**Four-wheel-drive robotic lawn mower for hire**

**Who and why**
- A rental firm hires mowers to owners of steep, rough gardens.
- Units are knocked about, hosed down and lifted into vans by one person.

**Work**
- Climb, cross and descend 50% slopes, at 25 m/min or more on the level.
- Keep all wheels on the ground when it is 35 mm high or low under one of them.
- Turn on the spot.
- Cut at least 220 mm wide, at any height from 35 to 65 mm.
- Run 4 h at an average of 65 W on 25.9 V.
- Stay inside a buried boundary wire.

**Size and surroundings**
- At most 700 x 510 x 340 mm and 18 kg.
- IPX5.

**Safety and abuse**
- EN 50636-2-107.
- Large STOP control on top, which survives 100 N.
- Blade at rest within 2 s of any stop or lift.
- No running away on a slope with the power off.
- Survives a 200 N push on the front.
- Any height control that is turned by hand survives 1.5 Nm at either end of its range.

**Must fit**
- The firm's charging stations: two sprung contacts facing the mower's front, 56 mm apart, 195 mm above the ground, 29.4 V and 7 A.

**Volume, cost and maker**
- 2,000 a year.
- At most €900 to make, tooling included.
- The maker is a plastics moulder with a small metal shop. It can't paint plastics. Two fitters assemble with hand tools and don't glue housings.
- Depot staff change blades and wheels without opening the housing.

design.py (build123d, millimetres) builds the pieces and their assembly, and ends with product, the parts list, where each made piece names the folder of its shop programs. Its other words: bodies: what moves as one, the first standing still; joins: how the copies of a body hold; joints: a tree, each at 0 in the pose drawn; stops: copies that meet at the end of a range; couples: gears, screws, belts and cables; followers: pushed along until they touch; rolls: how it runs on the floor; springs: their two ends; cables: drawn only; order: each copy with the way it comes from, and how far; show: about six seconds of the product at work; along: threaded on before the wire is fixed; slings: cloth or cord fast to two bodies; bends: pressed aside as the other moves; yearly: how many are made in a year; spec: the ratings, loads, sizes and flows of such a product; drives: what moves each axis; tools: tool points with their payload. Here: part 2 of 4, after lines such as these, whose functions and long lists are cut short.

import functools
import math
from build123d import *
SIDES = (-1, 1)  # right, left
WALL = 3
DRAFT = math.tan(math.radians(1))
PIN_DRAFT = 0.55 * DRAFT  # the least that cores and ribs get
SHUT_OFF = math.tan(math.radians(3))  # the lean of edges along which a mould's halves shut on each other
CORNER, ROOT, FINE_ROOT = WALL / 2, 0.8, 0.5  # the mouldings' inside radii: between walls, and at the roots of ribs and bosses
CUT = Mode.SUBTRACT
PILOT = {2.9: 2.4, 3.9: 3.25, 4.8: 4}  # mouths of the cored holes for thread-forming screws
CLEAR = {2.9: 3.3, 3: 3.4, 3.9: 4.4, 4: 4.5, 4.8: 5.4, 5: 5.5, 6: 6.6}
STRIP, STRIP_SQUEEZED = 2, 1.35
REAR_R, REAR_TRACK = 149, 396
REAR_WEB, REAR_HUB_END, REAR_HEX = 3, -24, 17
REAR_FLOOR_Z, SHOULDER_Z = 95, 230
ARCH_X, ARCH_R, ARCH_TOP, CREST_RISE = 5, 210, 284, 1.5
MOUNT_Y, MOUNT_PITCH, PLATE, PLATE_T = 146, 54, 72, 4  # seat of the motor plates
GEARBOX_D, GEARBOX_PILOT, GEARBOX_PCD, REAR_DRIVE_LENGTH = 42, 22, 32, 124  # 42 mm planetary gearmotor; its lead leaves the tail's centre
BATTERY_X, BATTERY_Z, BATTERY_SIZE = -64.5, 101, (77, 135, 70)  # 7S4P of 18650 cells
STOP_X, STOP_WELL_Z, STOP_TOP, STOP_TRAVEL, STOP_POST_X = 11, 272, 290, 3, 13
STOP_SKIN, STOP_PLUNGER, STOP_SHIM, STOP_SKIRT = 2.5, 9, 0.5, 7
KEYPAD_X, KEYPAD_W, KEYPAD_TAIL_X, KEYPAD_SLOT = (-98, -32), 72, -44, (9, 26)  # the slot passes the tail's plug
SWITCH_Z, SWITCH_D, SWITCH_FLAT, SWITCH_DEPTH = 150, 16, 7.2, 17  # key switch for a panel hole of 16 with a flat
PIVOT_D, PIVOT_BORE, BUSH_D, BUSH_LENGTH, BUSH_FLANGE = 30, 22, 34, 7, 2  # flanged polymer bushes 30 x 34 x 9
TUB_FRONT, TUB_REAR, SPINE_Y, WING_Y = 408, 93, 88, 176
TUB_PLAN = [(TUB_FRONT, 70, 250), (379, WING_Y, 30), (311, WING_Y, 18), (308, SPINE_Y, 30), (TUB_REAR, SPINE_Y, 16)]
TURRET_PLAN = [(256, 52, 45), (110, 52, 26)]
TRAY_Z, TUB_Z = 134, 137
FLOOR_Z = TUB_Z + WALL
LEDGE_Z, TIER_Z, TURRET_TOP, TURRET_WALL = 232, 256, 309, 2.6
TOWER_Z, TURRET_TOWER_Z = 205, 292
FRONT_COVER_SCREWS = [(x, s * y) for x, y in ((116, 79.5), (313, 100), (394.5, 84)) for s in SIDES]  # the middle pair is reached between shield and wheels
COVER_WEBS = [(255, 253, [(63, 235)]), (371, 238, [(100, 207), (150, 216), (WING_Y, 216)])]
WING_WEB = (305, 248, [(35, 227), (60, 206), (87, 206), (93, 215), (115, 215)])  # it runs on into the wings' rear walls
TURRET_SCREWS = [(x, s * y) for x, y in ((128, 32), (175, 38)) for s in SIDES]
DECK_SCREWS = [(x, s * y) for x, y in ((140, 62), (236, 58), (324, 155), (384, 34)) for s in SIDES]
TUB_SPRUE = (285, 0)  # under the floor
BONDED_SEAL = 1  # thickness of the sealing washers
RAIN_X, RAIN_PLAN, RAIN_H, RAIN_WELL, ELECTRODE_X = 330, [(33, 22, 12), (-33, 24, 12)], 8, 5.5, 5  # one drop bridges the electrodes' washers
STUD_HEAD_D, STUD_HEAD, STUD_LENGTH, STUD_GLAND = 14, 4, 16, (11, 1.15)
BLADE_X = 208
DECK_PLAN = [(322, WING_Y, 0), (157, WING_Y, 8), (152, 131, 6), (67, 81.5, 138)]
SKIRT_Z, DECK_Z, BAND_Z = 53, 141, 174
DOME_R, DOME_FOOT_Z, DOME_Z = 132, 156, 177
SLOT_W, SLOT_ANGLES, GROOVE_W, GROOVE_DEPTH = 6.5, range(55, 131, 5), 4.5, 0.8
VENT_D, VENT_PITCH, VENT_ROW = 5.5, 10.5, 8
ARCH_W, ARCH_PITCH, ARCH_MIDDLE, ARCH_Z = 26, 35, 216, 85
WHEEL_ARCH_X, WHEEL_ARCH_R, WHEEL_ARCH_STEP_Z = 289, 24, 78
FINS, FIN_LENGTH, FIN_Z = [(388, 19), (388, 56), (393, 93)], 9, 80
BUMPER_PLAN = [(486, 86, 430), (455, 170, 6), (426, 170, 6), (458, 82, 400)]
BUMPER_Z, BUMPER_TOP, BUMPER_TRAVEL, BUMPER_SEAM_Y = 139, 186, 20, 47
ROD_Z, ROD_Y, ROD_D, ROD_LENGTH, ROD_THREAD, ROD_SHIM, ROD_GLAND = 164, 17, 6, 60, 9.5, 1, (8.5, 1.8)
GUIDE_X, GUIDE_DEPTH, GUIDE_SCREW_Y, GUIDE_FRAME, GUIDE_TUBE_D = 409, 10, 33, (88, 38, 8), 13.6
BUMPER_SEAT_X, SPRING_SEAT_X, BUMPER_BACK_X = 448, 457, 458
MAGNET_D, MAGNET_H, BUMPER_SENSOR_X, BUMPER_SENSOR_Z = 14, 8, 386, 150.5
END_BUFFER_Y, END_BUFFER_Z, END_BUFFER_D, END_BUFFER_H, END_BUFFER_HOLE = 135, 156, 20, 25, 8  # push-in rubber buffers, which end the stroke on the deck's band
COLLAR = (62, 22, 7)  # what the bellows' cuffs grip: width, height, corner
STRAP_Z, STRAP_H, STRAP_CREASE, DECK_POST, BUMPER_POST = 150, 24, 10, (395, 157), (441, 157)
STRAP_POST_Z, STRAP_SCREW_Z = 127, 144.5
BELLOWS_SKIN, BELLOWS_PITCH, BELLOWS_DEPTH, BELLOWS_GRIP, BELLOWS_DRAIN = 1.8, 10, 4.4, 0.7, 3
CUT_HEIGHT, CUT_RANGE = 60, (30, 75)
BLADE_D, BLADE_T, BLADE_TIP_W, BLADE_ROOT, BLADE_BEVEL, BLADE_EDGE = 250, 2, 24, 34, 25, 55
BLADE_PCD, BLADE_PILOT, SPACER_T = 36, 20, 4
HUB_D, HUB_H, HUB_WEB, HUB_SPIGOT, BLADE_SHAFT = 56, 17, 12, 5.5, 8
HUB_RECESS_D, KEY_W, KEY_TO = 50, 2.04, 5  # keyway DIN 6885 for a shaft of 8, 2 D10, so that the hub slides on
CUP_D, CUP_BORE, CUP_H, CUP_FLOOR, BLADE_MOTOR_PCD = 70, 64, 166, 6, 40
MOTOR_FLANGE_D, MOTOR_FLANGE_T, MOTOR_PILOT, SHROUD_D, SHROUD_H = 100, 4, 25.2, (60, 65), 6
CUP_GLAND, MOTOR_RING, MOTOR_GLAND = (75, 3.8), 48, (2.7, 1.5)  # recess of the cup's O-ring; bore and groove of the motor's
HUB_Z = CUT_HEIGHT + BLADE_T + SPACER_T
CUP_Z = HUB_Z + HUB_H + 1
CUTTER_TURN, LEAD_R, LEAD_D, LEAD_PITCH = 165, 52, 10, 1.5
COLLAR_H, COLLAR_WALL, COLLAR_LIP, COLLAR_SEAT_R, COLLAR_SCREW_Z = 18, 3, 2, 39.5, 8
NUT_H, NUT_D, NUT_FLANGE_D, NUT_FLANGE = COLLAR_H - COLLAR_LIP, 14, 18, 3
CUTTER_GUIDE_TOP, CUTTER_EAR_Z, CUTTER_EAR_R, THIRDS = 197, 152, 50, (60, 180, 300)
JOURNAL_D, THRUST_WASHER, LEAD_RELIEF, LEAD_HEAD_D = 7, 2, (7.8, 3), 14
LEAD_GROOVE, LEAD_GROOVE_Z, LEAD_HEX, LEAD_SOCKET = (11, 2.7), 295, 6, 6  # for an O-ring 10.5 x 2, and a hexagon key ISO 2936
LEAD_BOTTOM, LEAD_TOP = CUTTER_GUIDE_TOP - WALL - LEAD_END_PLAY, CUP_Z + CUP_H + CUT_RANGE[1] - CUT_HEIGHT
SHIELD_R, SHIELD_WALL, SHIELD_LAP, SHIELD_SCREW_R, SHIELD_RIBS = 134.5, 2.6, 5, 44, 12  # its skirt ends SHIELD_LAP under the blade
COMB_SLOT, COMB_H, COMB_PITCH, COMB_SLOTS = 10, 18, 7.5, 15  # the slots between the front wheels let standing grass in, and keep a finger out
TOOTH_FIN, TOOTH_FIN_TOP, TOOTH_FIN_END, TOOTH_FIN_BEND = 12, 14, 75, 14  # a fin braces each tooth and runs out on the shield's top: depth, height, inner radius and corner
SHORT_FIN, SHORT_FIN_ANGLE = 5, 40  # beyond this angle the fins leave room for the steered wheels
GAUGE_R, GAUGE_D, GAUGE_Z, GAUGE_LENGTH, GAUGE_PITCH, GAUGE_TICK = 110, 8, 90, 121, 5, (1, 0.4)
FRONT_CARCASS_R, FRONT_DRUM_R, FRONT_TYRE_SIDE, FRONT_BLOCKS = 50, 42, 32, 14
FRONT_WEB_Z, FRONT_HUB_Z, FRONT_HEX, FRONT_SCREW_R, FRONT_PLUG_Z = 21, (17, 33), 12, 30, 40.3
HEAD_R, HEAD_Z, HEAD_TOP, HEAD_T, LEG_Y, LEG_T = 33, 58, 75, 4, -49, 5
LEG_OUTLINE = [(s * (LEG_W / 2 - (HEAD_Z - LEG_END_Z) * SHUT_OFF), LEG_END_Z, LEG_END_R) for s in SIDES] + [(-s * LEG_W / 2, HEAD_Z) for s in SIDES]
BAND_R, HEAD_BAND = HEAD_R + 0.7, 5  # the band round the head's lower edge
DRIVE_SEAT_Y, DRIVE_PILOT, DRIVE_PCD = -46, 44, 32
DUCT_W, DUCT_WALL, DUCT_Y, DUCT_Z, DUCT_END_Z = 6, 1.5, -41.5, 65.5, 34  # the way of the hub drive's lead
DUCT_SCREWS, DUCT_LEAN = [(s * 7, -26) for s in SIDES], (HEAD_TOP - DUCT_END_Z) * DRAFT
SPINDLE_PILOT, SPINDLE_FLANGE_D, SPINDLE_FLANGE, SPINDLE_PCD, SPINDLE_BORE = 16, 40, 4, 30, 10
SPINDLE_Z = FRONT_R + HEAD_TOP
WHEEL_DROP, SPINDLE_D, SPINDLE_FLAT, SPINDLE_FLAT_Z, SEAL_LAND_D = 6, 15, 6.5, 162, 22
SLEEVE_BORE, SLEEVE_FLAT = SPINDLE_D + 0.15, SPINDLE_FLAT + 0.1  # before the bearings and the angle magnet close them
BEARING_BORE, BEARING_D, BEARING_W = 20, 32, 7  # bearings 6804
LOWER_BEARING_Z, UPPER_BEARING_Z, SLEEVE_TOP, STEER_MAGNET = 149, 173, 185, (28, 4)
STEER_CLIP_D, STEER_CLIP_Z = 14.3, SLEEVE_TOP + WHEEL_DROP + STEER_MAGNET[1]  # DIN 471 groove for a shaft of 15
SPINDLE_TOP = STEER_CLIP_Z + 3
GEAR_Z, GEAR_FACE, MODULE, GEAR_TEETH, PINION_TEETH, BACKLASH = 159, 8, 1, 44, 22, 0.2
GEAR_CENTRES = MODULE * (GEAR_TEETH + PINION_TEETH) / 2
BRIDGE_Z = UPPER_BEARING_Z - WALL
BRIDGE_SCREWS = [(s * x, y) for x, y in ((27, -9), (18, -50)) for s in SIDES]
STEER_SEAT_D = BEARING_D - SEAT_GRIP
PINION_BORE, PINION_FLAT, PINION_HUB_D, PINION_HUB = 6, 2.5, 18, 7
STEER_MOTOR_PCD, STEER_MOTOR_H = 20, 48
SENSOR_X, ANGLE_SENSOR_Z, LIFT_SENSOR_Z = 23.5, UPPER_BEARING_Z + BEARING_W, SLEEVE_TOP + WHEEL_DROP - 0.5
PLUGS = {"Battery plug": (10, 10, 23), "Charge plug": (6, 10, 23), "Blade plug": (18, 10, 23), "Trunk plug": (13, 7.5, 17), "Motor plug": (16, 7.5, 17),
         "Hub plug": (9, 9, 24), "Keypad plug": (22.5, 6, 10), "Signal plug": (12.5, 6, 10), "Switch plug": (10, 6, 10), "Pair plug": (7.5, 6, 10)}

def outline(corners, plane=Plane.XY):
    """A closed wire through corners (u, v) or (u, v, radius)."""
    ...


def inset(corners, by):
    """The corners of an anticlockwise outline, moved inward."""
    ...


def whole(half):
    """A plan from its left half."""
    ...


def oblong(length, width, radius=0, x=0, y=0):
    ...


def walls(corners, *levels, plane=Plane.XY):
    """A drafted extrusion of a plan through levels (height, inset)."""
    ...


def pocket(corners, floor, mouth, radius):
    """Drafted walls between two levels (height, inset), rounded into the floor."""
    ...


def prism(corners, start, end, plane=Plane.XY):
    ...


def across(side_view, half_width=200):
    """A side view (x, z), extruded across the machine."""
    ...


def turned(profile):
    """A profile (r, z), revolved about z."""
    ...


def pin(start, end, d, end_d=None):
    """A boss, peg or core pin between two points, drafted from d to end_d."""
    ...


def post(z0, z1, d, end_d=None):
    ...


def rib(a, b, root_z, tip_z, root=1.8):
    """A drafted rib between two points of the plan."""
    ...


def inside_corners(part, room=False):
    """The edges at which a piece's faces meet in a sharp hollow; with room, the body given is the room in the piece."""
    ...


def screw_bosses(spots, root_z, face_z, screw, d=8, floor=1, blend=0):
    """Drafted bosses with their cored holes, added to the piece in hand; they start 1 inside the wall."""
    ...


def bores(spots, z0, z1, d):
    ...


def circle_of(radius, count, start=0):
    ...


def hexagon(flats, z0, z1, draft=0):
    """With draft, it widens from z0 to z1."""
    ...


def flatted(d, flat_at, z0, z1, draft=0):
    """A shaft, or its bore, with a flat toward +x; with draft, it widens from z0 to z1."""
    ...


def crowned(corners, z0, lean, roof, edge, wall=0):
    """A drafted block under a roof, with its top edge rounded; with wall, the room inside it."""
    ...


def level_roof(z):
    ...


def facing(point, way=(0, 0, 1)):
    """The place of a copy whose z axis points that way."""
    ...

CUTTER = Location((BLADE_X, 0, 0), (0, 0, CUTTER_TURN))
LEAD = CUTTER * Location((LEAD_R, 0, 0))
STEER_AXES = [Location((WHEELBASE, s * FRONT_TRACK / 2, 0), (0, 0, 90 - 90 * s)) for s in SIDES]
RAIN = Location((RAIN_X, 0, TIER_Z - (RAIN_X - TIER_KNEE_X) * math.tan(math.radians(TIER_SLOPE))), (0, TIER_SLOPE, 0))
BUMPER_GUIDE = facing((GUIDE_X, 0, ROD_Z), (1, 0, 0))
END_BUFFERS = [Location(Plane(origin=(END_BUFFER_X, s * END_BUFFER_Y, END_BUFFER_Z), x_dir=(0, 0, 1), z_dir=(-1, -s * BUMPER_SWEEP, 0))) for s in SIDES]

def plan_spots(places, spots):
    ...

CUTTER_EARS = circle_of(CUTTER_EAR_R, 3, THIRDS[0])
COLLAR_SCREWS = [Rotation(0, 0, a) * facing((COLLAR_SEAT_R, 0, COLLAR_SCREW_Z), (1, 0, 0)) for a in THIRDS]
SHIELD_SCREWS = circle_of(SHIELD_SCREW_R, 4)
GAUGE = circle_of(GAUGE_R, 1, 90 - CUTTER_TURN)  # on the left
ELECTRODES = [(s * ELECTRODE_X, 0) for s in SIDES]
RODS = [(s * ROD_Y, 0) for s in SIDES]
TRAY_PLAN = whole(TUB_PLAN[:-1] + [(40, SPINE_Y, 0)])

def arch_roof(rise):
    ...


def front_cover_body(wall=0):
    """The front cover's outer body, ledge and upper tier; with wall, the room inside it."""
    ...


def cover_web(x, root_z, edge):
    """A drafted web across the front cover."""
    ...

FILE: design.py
def make_front_cover():
    lip = whole(TURRET_PLAN)
    with BuildPart() as cover:
        add(front_cover_body())
        add(walls(lip, (TIER_Z - 1, 2.9), (TIER_Z + 6, 3.05)).cut(walls(lip, (TIER_Z - 1, 5), (TIER_Z + 6, 4.85))))
        add(front_cover_body(WALL), mode=CUT)
        with Locations(*TURRET_SCREWS):
            add(post(TIER_Z - 1, TURRET_TOWER_Z, 13.5, 12.4))
            add([post(TIER_Z - WALL, TURRET_TOWER_Z - WALL, 9.2, 8.2), post(TURRET_TOWER_Z - WALL, TURRET_TOWER_Z, CLEAR[3.9])], mode=CUT)
        add([post(TIER_Z - WALL, TIER_Z, 2 * COLLAR_SEAT_R + 6).moved(CUTTER), prism(oblong(62, 56, 10, x=169), TIER_Z - WALL, TIER_Z)], mode=CUT)  # for the cup and its lead
        add([cover_web(*web) for web in COVER_WEBS])
        fillet(cover.edges(Select.NEW), FINE_ROOT)
        add(cover_web(*WING_WEB))
        for k, fall in enumerate((0, 1.5, 7.5)):  # the ledge falls toward the nose
            screw_bosses(FRONT_COVER_SCREWS[2 * k:2 * k + 2], LEDGE_Z - WALL - fall, TOWER_Z, 3.9, 7.5)
        bores(plan_spots([RAIN * Location((0, 0, -WALL / 2))], ELECTRODES), TIER_Z - 20, TIER_Z, 3.8)
        add(walls(oblong(6, 7, 1.5, x=RAIN_PLAN[0][0] - 1.5), (-0.6, 0.6), (0, 0)).moved(RAIN), mode=CUT)  # drains the rain cap, and clears its gate's scar
    return cover.part


def turret_body(wall=0):
    return crowned(whole(TURRET_PLAN), TIER_Z + STRIP_SQUEEZED, 1.5, level_roof(TURRET_TOP - wall), 3, wall)


def make_turret():
    with BuildPart() as turret:
        add(turret_body())
        add(turret_body(TURRET_WALL), mode=CUT)
        screw_bosses(TURRET_SCREWS, TURRET_TOP - TURRET_WALL, TURRET_TOWER_Z, 3.9, 7.5, 0)
        with Locations(LEAD):  # the height screw's head lies flush in this boss
            r, mouth = LEAD_HEAD_D / 2 + 0.1, LEAD_GROOVE_Z - 4
            add(post(TURRET_TOP - 1, mouth, 2 * r + 4.6, 2 * r + 4.2))
            add(turned([(0, mouth), (r + 1, mouth), (r + 0.15, mouth + 2), (r, TURRET_TOP), (0, TURRET_TOP)]), mode=CUT)
    return turret.part


def make_rain_cap():
    well = oblong(44, 26, 11)
    with BuildPart() as cap:
        add(crowned(whole(RAIN_PLAN), 0, 12, level_roof(RAIN_H), 4))
        add(crowned(whole(RAIN_PLAN), 0, 12, level_roof(RAIN_H - 2), 4, 2), mode=CUT)
        add(walls(well, (RAIN_WELL - 2, -1), (RAIN_H - 1, -2.5)))
        add(walls(well, (RAIN_WELL, 1), (RAIN_H, 0)), mode=CUT)
        with Locations(*ELECTRODES):
            add(post(RAIN_WELL - 1, BONDED_SEAL, 7.7, 7.5))
        bores(ELECTRODES, 0, RAIN_WELL, CLEAR[3])
    return cap.part


def make_charging_stud():
    r = STUD_HEAD_D / 2
    with BuildPart() as stud:
        add(turned([(0, -STUD_LENGTH), (2, -STUD_LENGTH), (2.5, 0.5 - STUD_LENGTH), (2.5, 0), (r, 0), (r, STUD_HEAD - 1), (r - 1, STUD_HEAD), (0, STUD_HEAD)]))
    return stud.part


@functools.cache
def deck_body(wall=0):
    """The deck's outer body, dome and skirt; with wall, the room under it."""
    dome = [(0, 40), (230, 40), (230, DECK_Z), (178, DECK_Z, 60), (DOME_R + 1.3, DOME_FOOT_Z - 8, 7), (DOME_R - 3, DOME_Z - 1, 3.5), (88, DOME_Z + 4), (0, DOME_Z + 4)]
    ramp = [(340, 100), (340, DECK_Z + 5), (298, DECK_Z + 5, 20), (274, DECK_Z - 3), (274, 100)]
    with BuildPart() as body:
        add(turned([(r * (r > 2 * wall), z, c * (c > CORNER)) for r, z, c in inset(dome, wall)]).moved(Location((BLADE_X, 0, 0))))
        add(across(inset(ramp, wall)))
        add(walls(whole(DECK_PLAN), (SKIRT_Z - bool(wall), wall - (DECK_Z - SKIRT_Z + bool(wall)) * DRAFT), (190, wall + (190 - DECK_Z) * DRAFT)), mode=Mode.INTERSECT)
        if wall:
            add(pocket(TRAY_PLAN, (TRAY_Z, -2), (190, -3), CORNER + WALL), mode=CUT)
    return body.part


@functools.cache
def deck_room():
    """The room under the deck, with rounded corners and the ribs behind the wheel arches."""
    x = WHEEL_ARCH_X - 5
    with BuildPart() as room:
        add(deck_body(WALL))
        corners = lambda z0, z1: inside_corners(room.part, room=True).filter_by_position(Axis.Z, z0, z1).filter_by_position(Axis.X, 0, WHEEL_ARCH_X + 10)
        fillet([e for e in corners(TRAY_Z - 1, DECK_Z + 4) if abs(abs(e.center().Y) - SPINE_Y) > 8], CORNER)  # along the skirt's top
        fillet(corners(DOME_Z - 5, DOME_Z + 5), CORNER)  # round the dome's top
        add([rib((x, s * 118), (x, s * WING_Y), DECK_Z + 12, WHEEL_ARCH_STEP_Z, 3.1) for s in SIDES], mode=CUT)
        fillet([e for e in corners(WHEEL_ARCH_STEP_Z + 1, DECK_Z + 4) if abs(e.center().X - x) < 2 and abs((e % 0.5).X) < 0.5], ROOT)
    return room.part


def skirt_openings():
    """The wheel arches and the three small arches, right across the machine; their upright edges lean for the mould."""
    x, step, low = WHEEL_ARCH_X - 1.5, WHEEL_ARCH_STEP_Z, SKIRT_Z - 8
    wheel = [(x - 3.6 - (step - low) * SHUT_OFF, low), (500, low), (500, TRAY_Z), (x + (TRAY_Z - step) * SHUT_OFF, TRAY_Z, WHEEL_ARCH_R), (x, step), (x - 3.6, step - 2)]
    crown, foot = ARCH_W / 2 - 1, ARCH_W / 2 - 1 + (ARCH_Z - low) * SHUT_OFF
    small = [[(middle - foot, low), (middle + foot, low), (middle + crown, ARCH_Z, 12.5), (middle - crown, ARCH_Z, 12.5)] for middle in (ARCH_MIDDLE + k * ARCH_PITCH for k in (-1, 0, 1))]
    return [across(side_view, 250) for side_view in (wheel, *small)]


def deck_vents():
    """Where the small holes lie: staggered rows beside the dome, and rings in the grooves on its top."""
    field = [(190 + VENT_PITCH * (k + row % 2 / 2), WING_Y - 8 - VENT_ROW * row) for row in range(6) for k in range(11)]
    rings = [(BLADE_X + x, y) for r in (118, 110, 102) for x, y in circle_of(r, 72)]
    spots = [(x, y) for x, y in field if math.hypot(x - BLADE_X, y) > DOME_R + 18 and x < 297 and abs(x - WHEEL_ARCH_X + 4) > 4.5] + [(x, y) for x, y in rings if y > SPINE_Y + 8 and x < 270]
    return [(x, s * y) for x, y in spots for s in SIDES if math.hypot(x - BLADE_X, s * y - GAUGE_R) > GAUGE_D + 3]


def make_deck():
    posts = [(DECK_POST[0], s * DECK_POST[1]) for s in SIDES]
    with BuildPart() as deck:
        add(deck_body())
        add(walls(whole(TUB_PLAN[:-1] + [(150, SPINE_Y, 0)]), (TRAY_Z, -3.1), (BAND_Z, -2.7)))  # the band round the wings
        fillet(inside_corners(deck.part).filter_by_position(Axis.Z, TUB_Z, DOME_Z), ROOT)
        add([prism(oblong(22, 18, 3, x=156, y=s * (WING_Y - 6)), SKIRT_Z, SKIRT_Z + WALL) for s in SIDES])  # toes
        add(deck_room(), mode=CUT)
        add(skirt_openings(), mode=CUT)
        add([rib((x, s * y), (x + FIN_LENGTH, s * y), TRAY_Z + 1, FIN_Z, 4) for x, y in FINS for s in SIDES])  # the comb ahead of the blade
        fillet(deck.edges(Select.NEW), ROOT)
        with Locations(*posts):  # posts of the bumper's straps
            add([walls(oblong(19, 13, 6, x=-3), (TRAY_Z, 0), (STRAP_Z, 0.3)), post(STRAP_Z - 1, STRAP_Z + STRAP_H, 9.6, 9.1)])
            add([walls(oblong(12.6, 7.6, 3.6, x=-2.2), (TRAY_Z, 0), (STRAP_Z - 2.5, 0.2)), post(STRAP_Z - 3, STRAP_Z + STRAP_H - 2, 4.2, 3.7)], mode=CUT)
        add(pocket(TRAY_PLAN, (TUB_Z, 0.8), (190, -0.15), CORNER), mode=CUT)  # the tray in which the front tub lies
        add(walls(oblong(20, 92, x=TUB_FRONT), (ROD_Z - 21, 0), (190, -1)), mode=CUT)  # notch for the bumper's guide
        with Locations((BLADE_X, 0)):  # vent slots round the dome, whose grooves run on over its top
            with Locations(*[Rotation(0, 0, s * a) for a in SLOT_ANGLES for s in SIDES]):
                add(walls(oblong(16, SLOT_W, 2, x=DOME_R + 1), (DOME_FOOT_Z, 0.3), (DOME_Z + 3, -0.2)), mode=CUT)
                add(across([(SPINE_Y, DOME_Z + 4 - GROOVE_DEPTH), (DOME_R - 3, DOME_Z - 1 - GROOVE_DEPTH), (DOME_R - 3, 190), (SPINE_Y, 190)], GROOVE_W / 2), mode=CUT)
        with Locations(*deck_vents()):
            add(post(DECK_Z - 5, DOME_Z + 6, VENT_D - 0.4, VENT_D + 0.5), mode=CUT)
        bores(DECK_SCREWS, TRAY_Z, TUB_Z, CLEAR[3.9])
        bores(FRONT_COVER_SCREWS, TRAY_Z, TUB_Z, 9)
        bores(plan_spots(STEER_AXES, [(0, 0)]), TRAY_Z, TUB_Z, SEAL_LAND_D + 3)
        with Locations(*plan_spots([CUTTER], GAUGE)):  # the height gauge is read against the dome's top
            add(post(DOME_Z - 6, DOME_Z + 6, GAUGE_D + 2.8, GAUGE_D + 3.2), mode=CUT)
        bores([(BLADE_X, 0)], TRAY_Z, TUB_Z, CUP_D + 2)
        bores([TUB_SPRUE], TRAY_Z, TUB_Z, 9)  # clears the scar of the tub's sprue
    return deck.part


# ---------------------------------------------------------------- bumper

@functools.cache
def bumper_body(wall=0):
    return crowned(whole(BUMPER_PLAN), BUMPER_Z, 1, level_roof(BUMPER_TOP - wall), 4, wall)


def strap_notches():
    """Where the straps enter the bumper's back."""
    low, high = BUMPER_Z - 2, STRAP_Z + STRAP_H + 0.5
    half, flare = 7.7, (high - low) * SHUT_OFF
    section = [(-half - flare, low), (half + flare, low), (half, high), (-half, high)]
    return [prism([(s * BUMPER_POST[1] + y, z) for y, z in section], DECK_POST[0], BUMPER_POST[0] - 3.5, Plane.YZ) for s in SIDES]


def make_bumper(drilled=True):
    seat, floor, back = (x - GUIDE_X for x in (BUMPER_SEAT_X, SPRING_SEAT_X, BUMPER_BACK_X + 2))
    posts = [(BUMPER_POST[0], s * BUMPER_POST[1]) for s in SIDES]
    with BuildPart() as bumper:
        add(bumper_body())
        with Locations(BUMPER_GUIDE):  # collar of the bellows, with the springs' seat and the bosses of the rods' inserts
            add(walls(oblong(*COLLAR), (back - 8, 0.1), (back, 0)).cut(walls(oblong(*COLLAR), (back - 8, 2), (floor, 2.1))))
            with Locations(*RODS):
                add(post(back, seat, 12.3, 12))
            bores(RODS, seat, seat + ROD_THREAD + 1, 6)
        add(bumper_body(WALL), mode=CUT)
        add([rib((420, s * y), (490, s * y), BUMPER_TOP, BUMPER_Z + 12, 2) & bumper_body(1) for y in (45, 90, END_BUFFER_Y - 8) for s in SIDES])
        add([rib((420, y), (490, y), BUMPER_TOP, STRAP_Z + STRAP_H + 1.5, 2) & bumper_body(1) for _, y in posts])
        screw_bosses(posts, BUMPER_TOP - WALL, STRAP_Z + STRAP_H + 0.5, 3.9, 8.6, 0)
        add(strap_notches(), mode=CUT)
        add([prism(oblong(70, 1, x=BUMPER_BACK_X, y=s * BUMPER_SEAM_Y), BUMPER_TOP - 0.5, BUMPER_TOP) for s in SIDES], mode=CUT)  # seam lines
        if drilled:
            add([post(-WALL - 1, 1, END_BUFFER_HOLE).moved(place) for place in END_BUFFERS], mode=CUT)
    return bumper.part


def make_bumper_guide():
    face, tail = GUIDE_DEPTH, BUMPER_SEAT_X - ROD_LENGTH + MAGNET_H - GUIDE_X
    frame, (width, height, _) = oblong(*GUIDE_FRAME), GUIDE_FRAME
    with BuildPart() as guide:
        add(crowned(frame, 0, 2, level_roof(face), 3))
        add(crowned(frame, 0, 2, level_roof(face - 2.5), 3, WALL), mode=CUT)
        add(walls(oblong(*COLLAR), (face - 1, 0), (face + 4, 0.1)).cut(walls(oblong(*COLLAR), (face - 1, 2.1), (face + 4, 2))))
        with Locations(*RODS):
            add([post(face - 2, tail, GUIDE_TUBE_D, GUIDE_TUBE_D - 0.6), rib((0, 2 - height / 2), (0, height / 2 - 2), face - 2, 0, 2)])
        add([rib((2 - width / 2, s * 2.4), (width / 2 - 2, s * 2.4), face - 2, 0, 2) for s in SIDES])  # the ribs tie the tubes to each other and to the frame
        fillet(inside_corners(guide.part), FINE_ROOT)
        with Locations(*RODS):  # flared sideways, so that a blow on one end swings the bumper and does not jam it
            add(Solid.make_loft([outline(oblong(ROD_D + 4.4, ROD_D + 0.9, 3.3), Plane.XY.offset(tail)),
                                 outline(oblong(ROD_D + 0.3, ROD_D + 0.3, 3), Plane.XY.offset(face - ROD_GLAND[1]))], ruled=True), mode=CUT)
        bores(RODS, face - ROD_GLAND[1], face, ROD_GLAND[0])
        screw_bosses([(s * GUIDE_SCREW_Y, 0) for s in SIDES], face - 2.5, -1.65, 2.9, 6.4, 0)  # they reach the tub's wall
    return guide.part


def bellows_body(wall=0):
    """The bellows' outer body; with wall, the room inside it. The cuffs are tight on the collars."""
    folds = [(0, 0), *[(4 + BELLOWS_PITCH / 2 * k, BELLOWS_DEPTH * (k % 2)) for k in range(7)], (BUMPER_BACK_X - GUIDE_X - GUIDE_DEPTH, 0)]
    return walls(oblong(*COLLAR), *[(z, BELLOWS_GRIP + wall - BELLOWS_SKIN - out) for z, out in folds])


def make_bellows():
    with BuildPart() as bellows:
        add(bellows_body())
        add(bellows_body(BELLOWS_SKIN), mode=CUT)
        add(pin((0, 0, 4 + 1.5 * BELLOWS_PITCH), (0, -COLLAR[1], 4 + 1.5 * BELLOWS_PITCH), BELLOWS_DRAIN), mode=CUT)  # it breathes and drains below
    return bellows.part


def make_strap():
    """The left strap, about the deck's post; turned over, it is the right one."""
    span, half = BUMPER_POST[0] - DECK_POST[0], STRAP_H / 2
    with BuildPart() as strap:
        with BuildSketch(Plane.XY.offset(-half)):
            add(Face(outline([(-28.5, 20.4), (-19, 15.5, 25), (-11, 7, 20), (-6, 1.5), (6, 3), (span - 6, 3), (span, 6), (span, 7.3), (STRAP_CREASE + 1, 7.3), (STRAP_CREASE, 5.3),
                              (STRAP_CREASE - 1, 7.3), (-5.5, 8.5, 3), (-14.5, 18.5, 14), (-27.5, 24)])))  # it folds at the crease
            Circle(6.5)
            Circle(4.45, mode=CUT)
            with Locations((span, 0)):
                Circle(7.4)
                Circle(4.9, mode=CUT)
        extrude(amount=STRAP_H)
    return strap.part


def make_strap_post():
    step, top, head = (z - STRAP_POST_Z for z in (STRAP_Z - 0.3, STRAP_Z + STRAP_H + 0.5, STRAP_SCREW_Z))
    with BuildPart() as sleeve:
        add(turned([(4.05, 0), (5.45, 0, 0.5), (5.7, step), (4.85, step), (4.55, top), (2.1, top), (2.4, head), (3.85, head)]))
    return sleeve.part


# ---------------------------------------------------------------- cutter

BLADE_TIP = math.sqrt(BLADE_D ** 2 - BLADE_TIP_W ** 2) / 2
BLADE_ARM = [(BLADE_TIP, -BLADE_TIP_W / 2, 0), (BLADE_TIP, BLADE_TIP_W / 2, 0), (BLADE_ROOT, BLADE_ROOT, 14)]
BLADE_STAR = [(*tuple(Vector(x, y).rotate(Axis.Z, 90 * k))[:2], r) for k in range(4) for x, y, r in BLADE_ARM]
BLADE_TIP_POINT = Vector(BLADE_TIP, -BLADE_TIP_W / 2)  # it turns clockwise, seen from above
BLADE_FLANK = (Vector(BLADE_ROOT, -BLADE_ROOT) - BLADE_TIP_POINT).normalized()  # the cutting edge runs inward this way


def make_blade():
    run = BLADE_T / math.tan(math.radians(BLADE_BEVEL))
    edge = Plane(origin=BLADE_TIP_POINT, x_dir=BLADE_FLANK.cross(Vector(0, 0, 1)), z_dir=-BLADE_FLANK)
    with BuildPart() as blade:
        with BuildSketch():
            add(Face(outline(BLADE_STAR)))
            Circle(BLADE_PILOT / 2 + 0.1, mode=CUT)
            with PolarLocations(BLADE_PCD / 2, 4, 45):
                Circle(CLEAR[5] / 2, mode=CUT)
        extrude(amount=BLADE_T)
        with PolarLocations(0, 4):
            add(prism([(-run, -BLADE_T), (2 * run, 2 * BLADE_T), (-run, 2 * BLADE_T)], -BLADE_EDGE, 5, edge), mode=CUT)
    return blade.part


def make_blade_spacer():
    with BuildPart() as spacer:
        with BuildSketch():
            Circle(HUB_D / 2)
            Circle(BLADE_PILOT / 2 + 0.15, mode=CUT)
            with PolarLocations(BLADE_PCD / 2, 4, 45):
                Circle(CLEAR[5] / 2, mode=CUT)
        extrude(amount=SPACER_T)
    return spacer.part


def make_blade_hub():
    r, pilot, bore = HUB_D / 2, BLADE_PILOT / 2 - 0.05, BLADE_SHAFT / 2
    with BuildPart() as hub:
        add(turned([(bore, -HUB_SPIGOT), (pilot - 0.5, -HUB_SPIGOT), (pilot, 0.5 - HUB_SPIGOT), (pilot, 0), (r - 0.5, 0), (r, 0.5), (r, HUB_H), (HUB_RECESS_D / 2, HUB_H), (HUB_RECESS_D / 2, HUB_WEB),
                    (bore + 0.5, HUB_WEB), (bore, HUB_WEB - 0.5)]))
        bores(circle_of(BLADE_PCD / 2, 4, 45), 0, HUB_WEB, 5)
        add(prism(oblong(KEY_TO, KEY_W, x=KEY_TO / 2), -HUB_SPIGOT, HUB_WEB), mode=CUT)
    return hub.part


def make_motor_flange():
    """It takes the motor's heat into the blade's draught; the rib shrouds the hub's skirt."""
    r, spigot, pilot, (inner, outer) = MOTOR_FLANGE_D / 2, CUP_BORE / 2 - 0.15, MOTOR_PILOT / 2, (d / 2 for d in SHROUD_D)
    with BuildPart() as flange:
        add(turned([(pilot, 0), (inner, 0), (inner, -SHROUD_H), (outer, -SHROUD_H), (outer, 0), (r - 0.5, 0), (r, 0.5), (r, MOTOR_FLANGE_T), (spigot, MOTOR_FLANGE_T),
                    (spigot, CUP_FLOOR - 0.5), (spigot - 0.5, CUP_FLOOR), (pilot + 0.5, CUP_FLOOR), (pilot, CUP_FLOOR - 0.5)]))
        add(turned(oblong(MOTOR_GLAND[0], 2 * MOTOR_GLAND[1], x=MOTOR_RING / 2 + 1, y=CUP_FLOOR)), mode=CUT)
        bores(circle_of(BLADE_MOTOR_PCD / 2, 4, 45), 0, CUP_FLOOR, CLEAR[4])
        bores(SHIELD_SCREWS, 0, MOTOR_FLANGE_T, CLEAR[4])
    return flange.part


def make_motor_cup():
    r, bore, top = CUP_D / 2, CUP_BORE / 2, CUP_H - COLLAR_LIP
    with BuildPart() as cup:
        add(turned([(bore, MOTOR_FLANGE_T), (r, MOTOR_FLANGE_T), (r, top - 2.5), (r - 1, top), (bore + 0.5, top), (bore, top - 0.5)]))  # tapered to pass the O-ring
        add([post(-10, 0, 4).moved(Location((0, 0, CUP_H - COLLAR_H)) * place) for place in COLLAR_SCREWS], mode=CUT)
    return cup.part


def make_cup_collar(stock=0):
    """With stock, as moulded, before the nut's seat is bored and the cross holes are drilled."""
    bore, r, seat = CUP_D / 2 + 0.05, CUP_D / 2 + COLLAR_WALL, NUT_D / 2
    with BuildPart() as collar:
        add(turned([(0, 0), (r + 0.3, 0), (r + 0.1, COLLAR_H), (0, COLLAR_H)]))
        add([rib((CUP_D / 2, s * 4.5), (LEAD_R - 5, s * 4.5), 0, COLLAR_H, 2.6) for s in SIDES])
        with Locations(*[Rotation(0, 0, a) for a in THIRDS]):  # flat seats of the screws
            add(walls(oblong(4, 10, x=COLLAR_SEAT_R - 2), (0, -0.08), (COLLAR_H, 0.1)))
        add(turned([(0, 0), (bore + 0.7, 0), (bore + 0.15, 0.8), (bore, NUT_H), (CUP_BORE / 2, NUT_H), (CUP_BORE / 2, COLLAR_H), (0, COLLAR_H)]), mode=CUT)
        with Locations((LEAD_R, 0)):  # the lip over the nut is the upper stop
            add(post(0, COLLAR_H, NUT_D + 2 * COLLAR_WALL + 0.4, NUT_D + 2 * COLLAR_WALL))
            add([turned([(0, 0), (seat - stock / 2, 0), (seat - stock, NUT_H), (0, NUT_H)]), post(NUT_H, COLLAR_H, LEAD_D + 0.6)], mode=CUT)
        if not stock:
            add([post(-6, 1, CLEAR[4]).moved(place) for place in COLLAR_SCREWS], mode=CUT)
    return collar.part


def shield_body(wall=0):
    """The blade shield's outer body, from the motor flange's underside; with wall, the room under it."""
    seat, hem = MOTOR_FLANGE_T + SHIELD_WALL - wall, CUT_HEIGHT - SHIELD_LAP - CUP_Z
    return turned([(0, hem), (SHIELD_R - wall, hem), (SHIELD_R - 1.4 - wall, -2 - wall, 7 - wall), (MOTOR_FLANGE_D / 2 + 3, seat), (0, seat)])


def tooth_fin(angle):
    """The fin on the comb's tooth that stands at an angle from straight ahead."""
    hem, r = CUT_HEIGHT - SHIELD_LAP - CUP_Z, SHIELD_R + (SHORT_FIN if abs(angle) > SHORT_FIN_ANGLE else TOOTH_FIN)
    side = [(TOOTH_FIN_END, hem), (r, hem), (r - (TOOTH_FIN_TOP - hem) * DRAFT, TOOTH_FIN_TOP, TOOTH_FIN_BEND), (TOOTH_FIN_END, MOTOR_FLANGE_T)]
    return Rotation(0, 0, angle - CUTTER_TURN) * (across(side, SHIELD_WALL) & rib((0, 0), (r + 1, 0), hem, TOOTH_FIN_TOP, SHIELD_WALL))

def make_blade_shield():
    seat, hem, foot, bore = MOTOR_FLANGE_T, CUT_HEIGHT - SHIELD_LAP - CUP_Z, GAUGE_Z - CUP_Z, CUP_D / 2 + 4
    web = across([(bore, -10), (SHIELD_R - 8, -10), (SHIELD_R - 8, -1.2), (SHIELD_SCREW_R + 6, seat + 12), (bore, seat + 12)], 2) & rib((0, 0), (SHIELD_R, 0), -10, seat + 13, 2.2)
    with BuildPart() as shield:
        add([shield_body(), post(seat, seat + 13, 2 * bore + 4.8, 2 * bore + 4.4)])
        with PolarLocations(0, SHIELD_RIBS):
            add(web)
        add([tooth_fin(COMB_PITCH * (k - COMB_SLOTS / 2)) for k in range(1, COMB_SLOTS)])
        with Locations(*GAUGE):
            add(post(-2, foot, GAUGE_D + 6.4, GAUGE_D + 6))
        add([shield_body(SHIELD_WALL), post(seat, seat + 13, 2 * bore, 2 * bore + 0.4)], mode=CUT)  # the bore leaves room for the weld
        with Locations(*SHIELD_SCREWS):
            add(post(seat, seat + 15, 8.3, 8))
            add(post(seat, seat + 13, PILOT[3.9], PILOT[3.9] - 0.25), mode=CUT)
        with Locations(*GAUGE):
            add([post(-5, foot - WALL, 9.4, 9), post(foot - WALL, foot, CLEAR[4])], mode=CUT)
        with Locations(*[CUTTER.inverse() * Location(screw) for screw in FRONT_COVER_SCREWS[:2]]):  # a driver reaches the cover's rear screws through these
            add(post(-8, seat + 3, 10.6, 11), mode=CUT)
        with Locations(*[Rotation(0, 0, COMB_PITCH * (k - COMB_SLOTS // 2) - CUTTER_TURN) for k in range(COMB_SLOTS)]):
            add(walls(oblong(14, COMB_SLOT, x=SHIELD_R - 2), (hem, 0), (hem + COMB_H, 0.5)), mode=CUT)
    return shield.part


def gauge_ticks():
    """Where the gauge's grooves begin: one for each 5 of cutting height, the first level with the dome at the lowest cut."""
    first = DOME_Z + 1 + CUT_HEIGHT - CUT_RANGE[0] - GAUGE_Z
    return [first - rise for rise in range(0, CUT_RANGE[1] - CUT_RANGE[0] + 1, GAUGE_PITCH)]


def make_height_gauge():
    r, (width, depth) = GAUGE_D / 2, GAUGE_TICK
    with BuildPart() as gauge:
        add(turned([(0, 0), (r, 0), (r, GAUGE_LENGTH - 0.5), (r - 0.5, GAUGE_LENGTH), (0, GAUGE_LENGTH)]))
        add([turned(oblong(2 * depth, width, x=r, y=z + width / 2)) for z in gauge_ticks()], mode=CUT)
        add([post(0, 10, 4), post(0, 13, 3.3)], mode=CUT)
    return gauge.part


def make_cutter_guide():
    r, foot, ear, top = CUP_D / 2 + 0.2, CUP_GLAND[1] + 0.1, CUTTER_EAR_Z - FLOOR_Z, CUTTER_GUIDE_TOP - FLOOR_Z
    with BuildPart() as guide:
        add(turned([(0, foot), (r + 4.4, foot), (r + 4.6, ear), (r + 2.8, top), (0, top)]))  # the foot keeps the cup's O-ring in the tub's collar
        with Locations(*[Rotation(0, 0, a) for a in THIRDS]):
            add(prism(oblong(26, 14, 6, x=CUTTER_EAR_R - 6), ear, ear + WALL))
        add([pin((LEAD_R, 0, ear), (LEAD_R, 0, top), 18.6, 17.4), rib((r, 0), (LEAD_R, 0), ear, top - 1, 3)])  # the tower is the height screw's thrust bearing
        add(turned([(0, foot), (r + 1.2, foot), (r + 0.4, top - 8), (r, top - 6), (r, top - 0.6), (r + 0.6, top), (0, top)]), mode=CUT)
        add([pin((LEAD_R, 0, ear), (LEAD_R, 0, top - WALL), 14, 13), pin((LEAD_R, 0, top - WALL), (LEAD_R, 0, top), JOURNAL_D + 0.25)], mode=CUT)
        bores(CUTTER_EARS, ear, ear + WALL, CLEAR[3.9])
    return guide.part


def make_height_screw():
    r, journal, head, relief, groove = (d / 2 for d in (LEAD_D, JOURNAL_D, LEAD_HEAD_D, LEAD_RELIEF[0], LEAD_GROOVE[0]))
    foot, neck, seal, top = (z - LEAD_BOTTOM for z in (CUTTER_GUIDE_TOP + THRUST_WASHER, LEAD_TOP, LEAD_GROOVE_Z, TURRET_TOP))
    with BuildPart() as screw:
        add(turned([(0, 0), (journal - 0.3, 0), (journal, 0.3), (journal, foot), (r - 0.7, foot), (r, foot + 0.7), (r, neck - LEAD_RELIEF[1]), (relief, neck - LEAD_RELIEF[1]), (relief, neck),
                    (head, neck), (head, seal), (groove, seal), (groove, seal + LEAD_GROOVE[1]), (head, seal + LEAD_GROOVE[1]), (head, top - 0.5), (head - 0.5, top), (0, top)]))
        add([post(0, 10, 4), post(0, 13, 3.3)], mode=CUT)
        add([post(top - LEAD_SOCKET - 2, top, LEAD_HEX + 0.1), hexagon(LEAD_HEX + 0.1, top - LEAD_SOCKET, top)], mode=CUT)
    return screw.part


def make_height_nut():
    with BuildPart() as nut:
        add(turned([(LEAD_D / 2, -NUT_FLANGE), (NUT_FLANGE_D / 2, -NUT_FLANGE), (NUT_FLANGE_D / 2, 0), (NUT_D / 2 + 0.04, 0), (NUT_D / 2 + 0.04, NUT_H - 0.5), (NUT_D / 2 - 0.46, NUT_H),
                    (LEAD_D / 2, NUT_H)]))
    return nut.part


# ---------------------------------------------------------------- steering

def carrier_body(inside=False):
    r, leg, top = (HEAD_R - WALL, LEG_Y + LEG_T, HEAD_TOP - HEAD_T) if inside else (HEAD_R, LEG_Y, HEAD_TOP)
    corner = 3 if inside else 6
    with BuildPart() as body:
        add(walls([(r, r, r - 1), (-r, r, r - 1), (-r, leg, corner), (r, leg, corner)], (-30, (-30 - HEAD_Z) * DRAFT), (top, (top - HEAD_Z) * DRAFT)))
        fillet(body.edges().group_by(Axis.Z)[-1], 1 if inside else 2)
    return body.part


def carrier_casting():
    """A round head with one leg, as it leaves the die."""
    with BuildPart() as casting:
        add([carrier_body(), walls([(BAND_R, BAND_R, BAND_R - 1), (-BAND_R, BAND_R, BAND_R - 1), (-BAND_R, -30), (BAND_R, -30)], (HEAD_Z, 0), (HEAD_Z + HEAD_BAND, 0.1))])
        add(carrier_body(inside=True), mode=CUT)
        add(prism(oblong(120, 120), -40, HEAD_Z).cut(prism(LEG_OUTLINE, 30, 60, Plane.XZ)), mode=CUT)
    return casting.part


def make_wheel_carrier():
    with BuildPart() as carrier:
        add(carrier_casting())
        bores([(0, 0)], HEAD_Z, HEAD_TOP, SPINDLE_PILOT)
        bores(circle_of(SPINDLE_PCD / 2, 4, 45), HEAD_Z, HEAD_TOP, CLEAR[4])
        bores(DUCT_SCREWS, HEAD_Z, HEAD_TOP, CLEAR[2.9])
        with Locations(facing((0, DRIVE_SEAT_Y, 0), (0, 1, 0))):  # seat of the hub drive, with countersinks for ISO 10642 M4
            add(post(0, 5, DRIVE_PILOT + 0.1), mode=CUT)
            with Locations(*circle_of(DRIVE_PCD / 2, 4, 45)):
                add([post(-5, 0, CLEAR[4]), post(-5, -1.75, 11, CLEAR[4])], mode=CUT)
    return carrier.part


def duct_side(wall=0):
    """The lead cover's side view (y, z); with wall, that of the room in it, which is open toward the carrier."""
    top, leg, gap = HEAD_TOP - HEAD_T + wall, LEG_Y + LEG_T + 0.6 - DUCT_LEAN - 3 * wall, DUCT_W / 2 + DUCT_WALL - wall
    end, front = DUCT_END_Z - wall, SPINDLE_PILOT / 2 - wall
    return [(front, top), (front - 0.2, DUCT_Z - gap), (DUCT_Y + gap, DUCT_Z - gap, 14.5 - gap), (DUCT_Y + gap - 0.4, end), (leg, end), (leg + (top - end) * SHUT_OFF, top, 1.5)]


def duct_body(wall=0):
    plan = oblong(DUCT_W + 2 * (DUCT_WALL - wall), 120)
    return prism(duct_side(wall), -10, 10, Plane.YZ) & walls(plan, (DUCT_END_Z - wall, DUCT_LEAN / 2), (HEAD_TOP - HEAD_T + wall, 0))


def make_lead_cover():
    with BuildPart() as cover:
        add(duct_body())
        screw_bosses(DUCT_SCREWS, HEAD_TOP - HEAD_T - 1, DUCT_Z - DUCT_W / 2 - DUCT_WALL, 2.9, 6, -1)
        add(duct_body(DUCT_WALL), mode=CUT)
    return cover.part


def make_spindle():
    bore, flange, pilot, land, r = SPINDLE_BORE / 2, SPINDLE_FLANGE_D / 2, SPINDLE_PILOT / 2 - 0.02, SEAL_LAND_D / 2, SPINDLE_D / 2 - 0.03
    shoulder, flat, clip, top = (z - SPINDLE_Z for z in (LOWER_BEARING_Z, SPINDLE_FLAT_Z, STEER_CLIP_Z, SPINDLE_TOP))
    with BuildPart() as spindle:
        add(turned([(bore + 1, -3), (pilot - 0.5, -3), (pilot, -2.5), (pilot, 0), (flange, 0), (flange, SPINDLE_FLANGE), (land, SPINDLE_FLANGE), (land, shoulder - 1), (land - 0.3, shoulder),
                    (r, shoulder), (r, clip), (STEER_CLIP_D / 2, clip), (STEER_CLIP_D / 2, clip + 1.1), (r, clip + 1.1), (r, top - 0.5), (r - 0.5, top), (bore, top), (bore, -2)]))
        add(prism(oblong(4, 14, x=SPINDLE_FLAT + 2), flat, top), mode=CUT)
        bores(circle_of(SPINDLE_PCD / 2, 4, 45), 0, SPINDLE_FLANGE, 4)
    return spindle.part


def gear_outline(teeth):
    """Involute teeth of 20 degrees, the first at +x."""
    pitch = MODULE * teeth / 2
    base, root, tip = pitch * math.cos(math.radians(20)), pitch - 1.25 * MODULE, pitch + MODULE
    roll = lambda r: math.tan(a := math.acos(min(base / r, 1))) - a
    half = lambda r: (math.pi * MODULE - BACKLASH) / 4 / pitch + roll(pitch) - roll(r)
    edges, foot = [], max(root, base)
    for k in range(teeth):
        at = lambda r, side, step=0: Vector(r, 0).rotate(Axis.Z, 360 * (k + step) / teeth + math.degrees(side * half(r)))
        edges += [Edge.make_three_point_arc(at(foot, s), at(pitch, s), at(tip, s)) for s in SIDES]
        edges += [Edge.make_line(at(root, s), at(foot, s)) for s in SIDES if foot > root]
        edges += [Edge.make_line(at(tip, -1), at(tip, 1)), Edge.make_line(at(root, 1), at(root, -1, 1))]
    return Face(Wire(edges))


def make_steering_gear(stock=0):
    """Its sleeve is pressed into both bearings, and drives the sliding spindle by a flat; with stock, as moulded, before journals and bore are sized."""
    middle, bore, r = GEAR_FACE / 2, SLEEVE_BORE, BEARING_BORE / 2 + 0.03
    bottom, lower, upper, top = (z - GEAR_Z for z in (LOWER_BEARING_Z + 0.3, LOWER_BEARING_Z + BEARING_W, UPPER_BEARING_Z, SLEEVE_TOP))
    with BuildPart() as gear:
        extrude(gear_outline(GEAR_TEETH), GEAR_FACE, dir=(0, 0, 1))
        fillet(inside_corners(gear.part), 0.3 * MODULE)
        add([post(-1, 2.6, 37, 36.6), post(GEAR_FACE + 1, GEAR_FACE - 2.6, 37, 36.6)], mode=CUT)
        add(turned([(0, lower), (r + 0.35, lower), (r + 0.45, middle), (r + 0.35, upper), (0, upper)]))
        fillet(inside_corners(gear.part), ROOT)
        for root, end, way in ((lower, bottom, -1), (upper, top, 1)):  # the journals
            add(turned([(0, root), (r + stock, root), (r + stock / 2, end - 0.6 * way), (r + stock - 0.4, end), (0, end)]))
        with PolarLocations(0, 6, 30):  # ribs, whose ends are the inner rings' shoulders
            add([rib((r - 1, 0), (r + 1.5, 0), middle, end, 2) for end in (lower, upper)])
        add(walls(oblong(5.1, 3, 0.5, y=20.7), (lower + 0.2, 0.05), (0, 0)))  # the lug meets the hard stops
        add(turned([(0, bottom), (bore / 2 + 0.5, bottom), (bore / 2 - stock / 2, bottom + 0.5), (bore / 2 - stock, middle), (0, middle)]), mode=CUT)
        add(flatted(bore - 2.4 * stock, SLEEVE_FLAT - 1.2 * stock, middle, top, PIN_DRAFT * bool(stock)), mode=CUT)
    return gear.part


def make_steering_pinion():
    r = PINION_HUB_D / 2
    with BuildPart() as pinion:
        extrude(gear_outline(PINION_TEETH), GEAR_FACE, dir=(0, 0, 1))
        add(turned([(0, -PINION_HUB), (r - 0.5, -PINION_HUB), (r, 0.5 - PINION_HUB), (r, 0), (0, 0)]))
        add([post(-PINION_HUB, GEAR_FACE, PINION_BORE), post(GEAR_FACE - 0.5, GEAR_FACE, PINION_BORE, PINION_BORE + 1)], mode=CUT)
        add(pin((0, 0, -PINION_HUB / 2), (r, 0, -PINION_HUB / 2), 4), mode=CUT)  # for a set screw M4 on the shaft's flat
    return pinion.part


def make_steering_bridge(stock=0):
    """With stock, as moulded, before the bearing seat is bored."""
    half, seat = [(25, -57, 6), (33.5, -18, 10), (33.5, -6, 8), (18, 22.5, 12)], STEER_SEAT_D / 2 - stock
    plan, mouth, top = half + [(-x, y, r) for x, y, r in reversed(half)], BEARING_D / 2 + 0.4, WALL + BEARING_W
    with BuildPart() as bridge:
        add(walls(plan, (0, 0), (WALL + 4, 0.15)))
        add(walls(plan, (WALL, 2.1), (WALL + 4, 2)), mode=CUT)
        add(post(WALL - 1, top, BEARING_D + 4.8, BEARING_D + 4.6))
        fillet(inside_corners(bridge.part), ROOT)
        add(rib((-SENSOR_X, 0), (SENSOR_X, 0), WALL - 1, top - 1, 2))
        for x, z in ((SENSOR_X, ANGLE_SENSOR_Z), (-SENSOR_X, LIFT_SENSOR_Z)):
            screw_bosses([(x, 0)], WALL, z - BRIDGE_Z, 2.9, 6, -1)
        add(turned([(0, 0), (14.2, 0), (14.2, WALL), (seat, WALL), (seat + stock / 2, top - mouth + seat), (mouth, top), (0, top)]), mode=CUT)  # seat of the upper bearing
        bores(BRIDGE_SCREWS, 0, WALL, CLEAR[3.9])
        bores([(0, -GEAR_CENTRES)], 0, WALL, 12.1)
        bores([(x, y - GEAR_CENTRES) for x, y in circle_of(STEER_MOTOR_PCD / 2, 4, 45)], 0, WALL, CLEAR[3])
    return bridge.part


# ---------------------------------------------------------------- springs

BUMPER_SPRING = dict(wire=1.4, outer=16, active_coils=7, free_length=44, fitted_length=SPRING_SEAT_X - GUIDE_X - GUIDE_DEPTH - ROD_SHIM)
STOP_SPRING = dict(wire=0.7, outer=9, active_coils=5, free_length=21, fitted_length=STOP_TOP - STOP_WELL_Z - STOP_SKIN - STOP_SHIM)


def make_bumper_spring():
    return ring(BUMPER_SPRING["outer"] - 2 * BUMPER_SPRING["wire"], BUMPER_SPRING["outer"], BUMPER_SPRING["fitted_length"])


def make_stop_spring():
    return ring(STOP_SPRING["outer"] - 2 * STOP_SPRING["wire"], STOP_SPRING["outer"], STOP_SPRING["fitted_length"])


# ---------------------------------------------------------------- bought parts

def revolved(profile):
    with BuildPart() as piece:
        add(turned(profile))
    return piece.part


def ring(bore, outside, height, z=0):
    return revolved([(bore / 2, z), (outside / 2, z), (outside / 2, z + height), (bore / 2, z + height)])


def o_ring(bore, cord):
    with BuildPart() as piece:
        Torus((bore + cord) / 2, cord / 2)
    return piece.part


@functools.cache
def tapping_screw(d, length):
    head, height = 0.95 * d, 0.83 * d
    with BuildPart() as screw:
        add(turned([(0, -length), (0.1 * d, -length), (d / 2, 0.8 * d - length), (d / 2, 0), (head, 0), (head, 0.57 * height), (0.66 * head, height), (0, height)]))
        add([prism(oblong(*size), 0.45 * height, height) for size in ((d, 0.2 * d), (0.2 * d, d))], mode=CUT)
    return screw.part


@functools.cache
def socket_screw(d, length, head):
    """With a "cap" (ISO 4762), "button" (ISO 7380) or "countersunk" (ISO 10642) head."""
    r, button = d / 2, (0.875 if d == 6 else 0.95) * d
    top = {"cap": [(r, 0), (0.75 * d + 0.5, 0), (0.75 * d + 0.5, d), (0, d)],
           "button": [(r, 0), (button, 0), (button, 0.1 * d), (0.75 * button, 0.37 * d), (0.42 * d, 0.55 * d), (0, 0.55 * d)],
           "countersunk": [(r, -0.62 * d), (1.12 * d, 0), (0, 0)]}[head]
    with BuildPart() as screw:
        add(turned([(0, -length), (0.8 * r, -length), (r, 0.2 * r - length), *top]))
        add(hexagon(0.6 * d, top[-1][1] - 0.35 * d, top[-1][1]), mode=CUT)
    return screw.part


def hex_nut(d, flats, height, insert=0):
    """With insert, the height of a lock nut's nylon collar."""
    with BuildPart() as nut:
        add([hexagon(flats, 0, height), *[post(0, height + insert, 0.94 * flats)] * bool(insert)])
        add(post(0, height + insert, d), mode=CUT)
    return nut.part


def set_screw(d, length):
    with BuildPart() as screw:
        add(turned([(0, -length), (0.39 * d, -length), (d / 2, 0.12 * d - length), (d / 2, 0), (0, 0)]))
        add(hexagon(d / 2, -d / 2, 0), mode=CUT)
    return screw.part


def grommet(bore, lead):
    r = bore / 2 + 0.35
    return revolved([(lead / 2, -8), (r, -8), (r, 0), (r + 0.9, 0), (r + 0.9, 1.2), (lead / 2, 1.2)])


def circlip(groove, outside, thickness):
    with BuildPart() as clip:
        add(ring(groove, outside, thickness))
        add(prism(oblong(outside, groove / 8, x=outside / 2), 0, thickness), mode=CUT)
    return clip.part


def make_seal_strip(plan):
    with BuildPart() as strip:
        add(prism(inset(plan, 0.2), 0, STRIP))
        add(prism(inset(plan, 2.8), 0, STRIP), mode=CUT)
    return strip.part


def make_keypad():
    with BuildPart() as keypad:
        add(arch_roof(CREST_RISE + 1))
        add(arch_roof(CREST_RISE), mode=CUT)
        add(prism(oblong(KEYPAD_X[1] - KEYPAD_X[0], KEYPAD_W, 6, x=sum(KEYPAD_X) / 2), SHOULDER_Z, ARCH_TOP + 5), mode=Mode.INTERSECT)
        with Locations(*[(KEYPAD_X[0] + 18 + 20 * row, 20 * column) for row in (0, 1) for column in (-1, 0, 1)]):
            keys = Cylinder(6.5, 2 * ARCH_TOP + 10, mode=Mode.PRIVATE)
        add([key & arch_roof(CREST_RISE + 1.6).cut(arch_roof(CREST_RISE + 0.5), level_roof(SHOULDER_Z), level_roof(40)) for key in keys.solids()])
    return keypad.part


def make_stop_switch():
    return revolved([(0, -22), (5.4, -22), (5.4, -10), (6, -10), (6, 0.75), (7.3, 0.75), (7.3, 0), (7.9, 0), (7.9, 3), (4.1, 3), (4.1, -5), (0, -5)])


def make_main_switch():
    r = SWITCH_D / 2
    with BuildPart() as case:
        add([flatted(SWITCH_D, SWITCH_FLAT, -SWITCH_DEPTH, 0), turned([(0, 0), (r, 0), (r, 1.15), (r + 2, 1.15), (r + 2, 0), (r + 3, 0), (r + 3, 2), (r + 2, 3), (0, 3)])])
        add(post(-8, 3, 9.1), mode=CUT)
    return case.part


def make_switch_key():
    """The lock's barrel with the key in it."""
    with BuildPart() as key:
        add(post(-7.9, 3, 9))
        add(prism([(-3.5, 2), (3.5, 2), (3.5, 7), (9, 10, 3), (9, 23, 6), (-9, 23, 6), (-9, 10, 3), (-3.5, 7)], -1.1, 1.1, Plane.XZ))
    return key.part


def make_end_buffer():
    r, neck = END_BUFFER_D / 2, END_BUFFER_HOLE / 2
    return revolved([(0, -WALL - 5), (neck - 1, -WALL - 5), (neck + 1.2, -WALL - 0.3), (neck, -WALL - 0.3), (neck, 0), (r, 0), (r - 2, END_BUFFER_H, 6), (0, END_BUFFER_H)])


def make_rear_gearmotor():
    """From the gearhead's mounting face, z outward."""
    r = GEARBOX_D / 2
    with BuildPart() as case:
        add(turned([(0, -REAR_DRIVE_LENGTH), (r - 2, -REAR_DRIVE_LENGTH), (r - 1, 1 - REAR_DRIVE_LENGTH), (r - 1, -60), (r, -60), (r, 0), (GEARBOX_PILOT / 2, 0), (GEARBOX_PILOT / 2, 20), (7.55, 20), (7.55, -12), (0, -12)]))
        bores(circle_of(GEARBOX_PCD / 2, 4), -10, 0, 4)
    return case.part


REAR_SHAFT_END = REAR_TRACK / 2 - MOUNT_Y - 0.2


def make_rear_shaft():
    shoulder = REAR_TRACK / 2 - MOUNT_Y + REAR_HUB_END
    with BuildPart() as shaft:
        add([post(-11.9, shoulder, 15), post(shoulder - 5, shoulder, 21.8), hexagon(REAR_HEX, shoulder, REAR_SHAFT_END)])
        add(post(REAR_SHAFT_END - 16, REAR_SHAFT_END, 6), mode=CUT)
    return shaft.part


def make_hub_drive():
    with BuildPart() as case:
        add(turned([(0, DRIVE_SEAT_Y), (DRIVE_PILOT / 2, DRIVE_SEAT_Y), (DRIVE_PILOT / 2, -35), (32, -35), (32, -FRONT_TYRE_SIDE), (30, -FRONT_TYRE_SIDE), (30, -22), (26, -21), (26, 13),
                    (6.05, 13), (6.05, 0), (0, 0)]))
        bores(circle_of(DRIVE_PCD / 2, 4, 45), DRIVE_SEAT_Y, DRIVE_SEAT_Y + 10, 4)
    return case.part


HUB_SHAFT_END = FRONT_HUB_Z[1] - WALL - 0.2


def make_hub_shaft():
    with BuildPart() as shaft:
        add([post(0.1, FRONT_HUB_Z[0], 12), post(14, FRONT_HUB_Z[0], 18), hexagon(FRONT_HEX, FRONT_HUB_Z[0], HUB_SHAFT_END)])
        add(post(HUB_SHAFT_END - 12, HUB_SHAFT_END, 5), mode=CUT)
    return shaft.part


def make_steering_motor():
    with BuildPart() as case:
        add(turned([(3.05, -2), (6, -2), (6, 0), (14, 0), (14, STEER_MOTOR_H - 1), (13, STEER_MOTOR_H), (0, STEER_MOTOR_H), (0, 8), (3.05, 8)]))
        bores(circle_of(STEER_MOTOR_PCD / 2, 4, 45), 0, 7, 3)
    return case.part


def make_steering_shaft():
    with BuildPart() as shaft:
        add([post(-4, 7.9, PINION_BORE - 0.02), flatted(PINION_BORE - 0.02, PINION_FLAT, -20, -4)])
    return shaft.part


def make_blade_motor():
    with BuildPart() as case:
        add(turned([(5.05, -3), (12.5, -3), (12.5, 0), (28.5, 0), (28.5, 86), (26, 88), (0, 88), (0, 20), (5.05, 20)]))
        bores(circle_of(BLADE_MOTOR_PCD / 2, 4, 45), 0, 9, 4)
    return case.part


BLADE_SHAFT_END = HUB_Z - HUB_SPIGOT + 0.3 - CUP_Z - CUP_FLOOR


def make_blade_shaft():
    shoulder = HUB_Z + HUB_WEB - CUP_Z - CUP_FLOOR
    with BuildPart() as shaft:
        add([post(shoulder, 19.9, 10), post(BLADE_SHAFT_END, shoulder, BLADE_SHAFT - 0.02), prism(oblong(4.8, 1.98, x=2.4), shoulder - 12, shoulder - 2)])
        add(post(BLADE_SHAFT_END, BLADE_SHAFT_END + 11, 4), mode=CUT)
    return shaft.part


def make_battery():
    with BuildPart() as pack:
        Box(*BATTERY_SIZE, align=(Align.CENTER, Align.CENTER, Align.MIN))
        fillet(pack.edges(), 4)
    return pack.part


def make_plug(name):
    width, depth, height = PLUGS[name]
    with BuildPart() as plug:
        if name == "Hub plug":  # round, to pass the spindle's bore
            add([post(0, 0.7 * height, width), post(0, height, width - 2)])
        else:
            add([prism(oblong(width, depth), 0, 0.6 * height), prism(oblong(width - 1, depth - 1), 0, height)])
            add(prism(oblong(3.4, 2, y=depth / 2), 0.4 * height, 0.9 * height))  # the latch, which keys it
    return plug.part


def make_sensor_head():
    """The case of the angle sensors and Hall switches; the element lies in the block at -x."""
    with BuildPart() as head:
        add([prism(oblong(12, 12, 1, x=-2.5), 0, 2), prism(oblong(4.5, 12, 1, x=-6.25), 0, 5)])
        bores([(0, 0)], 0, 2, CLEAR[2.9])
    return head.part


def ring_terminal(d):
    with BuildPart() as terminal:
        add([post(0, 0.8, 1.8 * d), prism(oblong(0.8 * d, 2.4 * d, y=-1.2 * d), 0, 0.8), pin((0, -1.6 * d, 0.48 * d), (0, -3 * d, 0.48 * d), 0.88 * d)])
        bores([(0, 0)], 0, 0.8, 1.06 * d)
    return terminal.part


def make_bumper_rod():
    with BuildPart() as rod:  # ISO 7379, shoulder 6, thread M5
        add(turned([(0, -ROD_LENGTH - ROD_THREAD), (2.5, -ROD_LENGTH - ROD_THREAD), (2.5, -ROD_LENGTH), (ROD_D / 2, -ROD_LENGTH), (ROD_D / 2, 0), (5, 0), (5, 4.5), (0, 4.5)]))
        add(hexagon(3, 2, 4.5), mode=CUT)
    return rod.part


def make_bush():
    return revolved([(PIVOT_D / 2 + 0.03, -BUSH_LENGTH), (BUSH_D / 2 + 0.03, -BUSH_LENGTH), (BUSH_D / 2 + 0.03, 0), (21, 0), (21, BUSH_FLANGE), (PIVOT_D / 2 + 0.03, BUSH_FLANGE)])
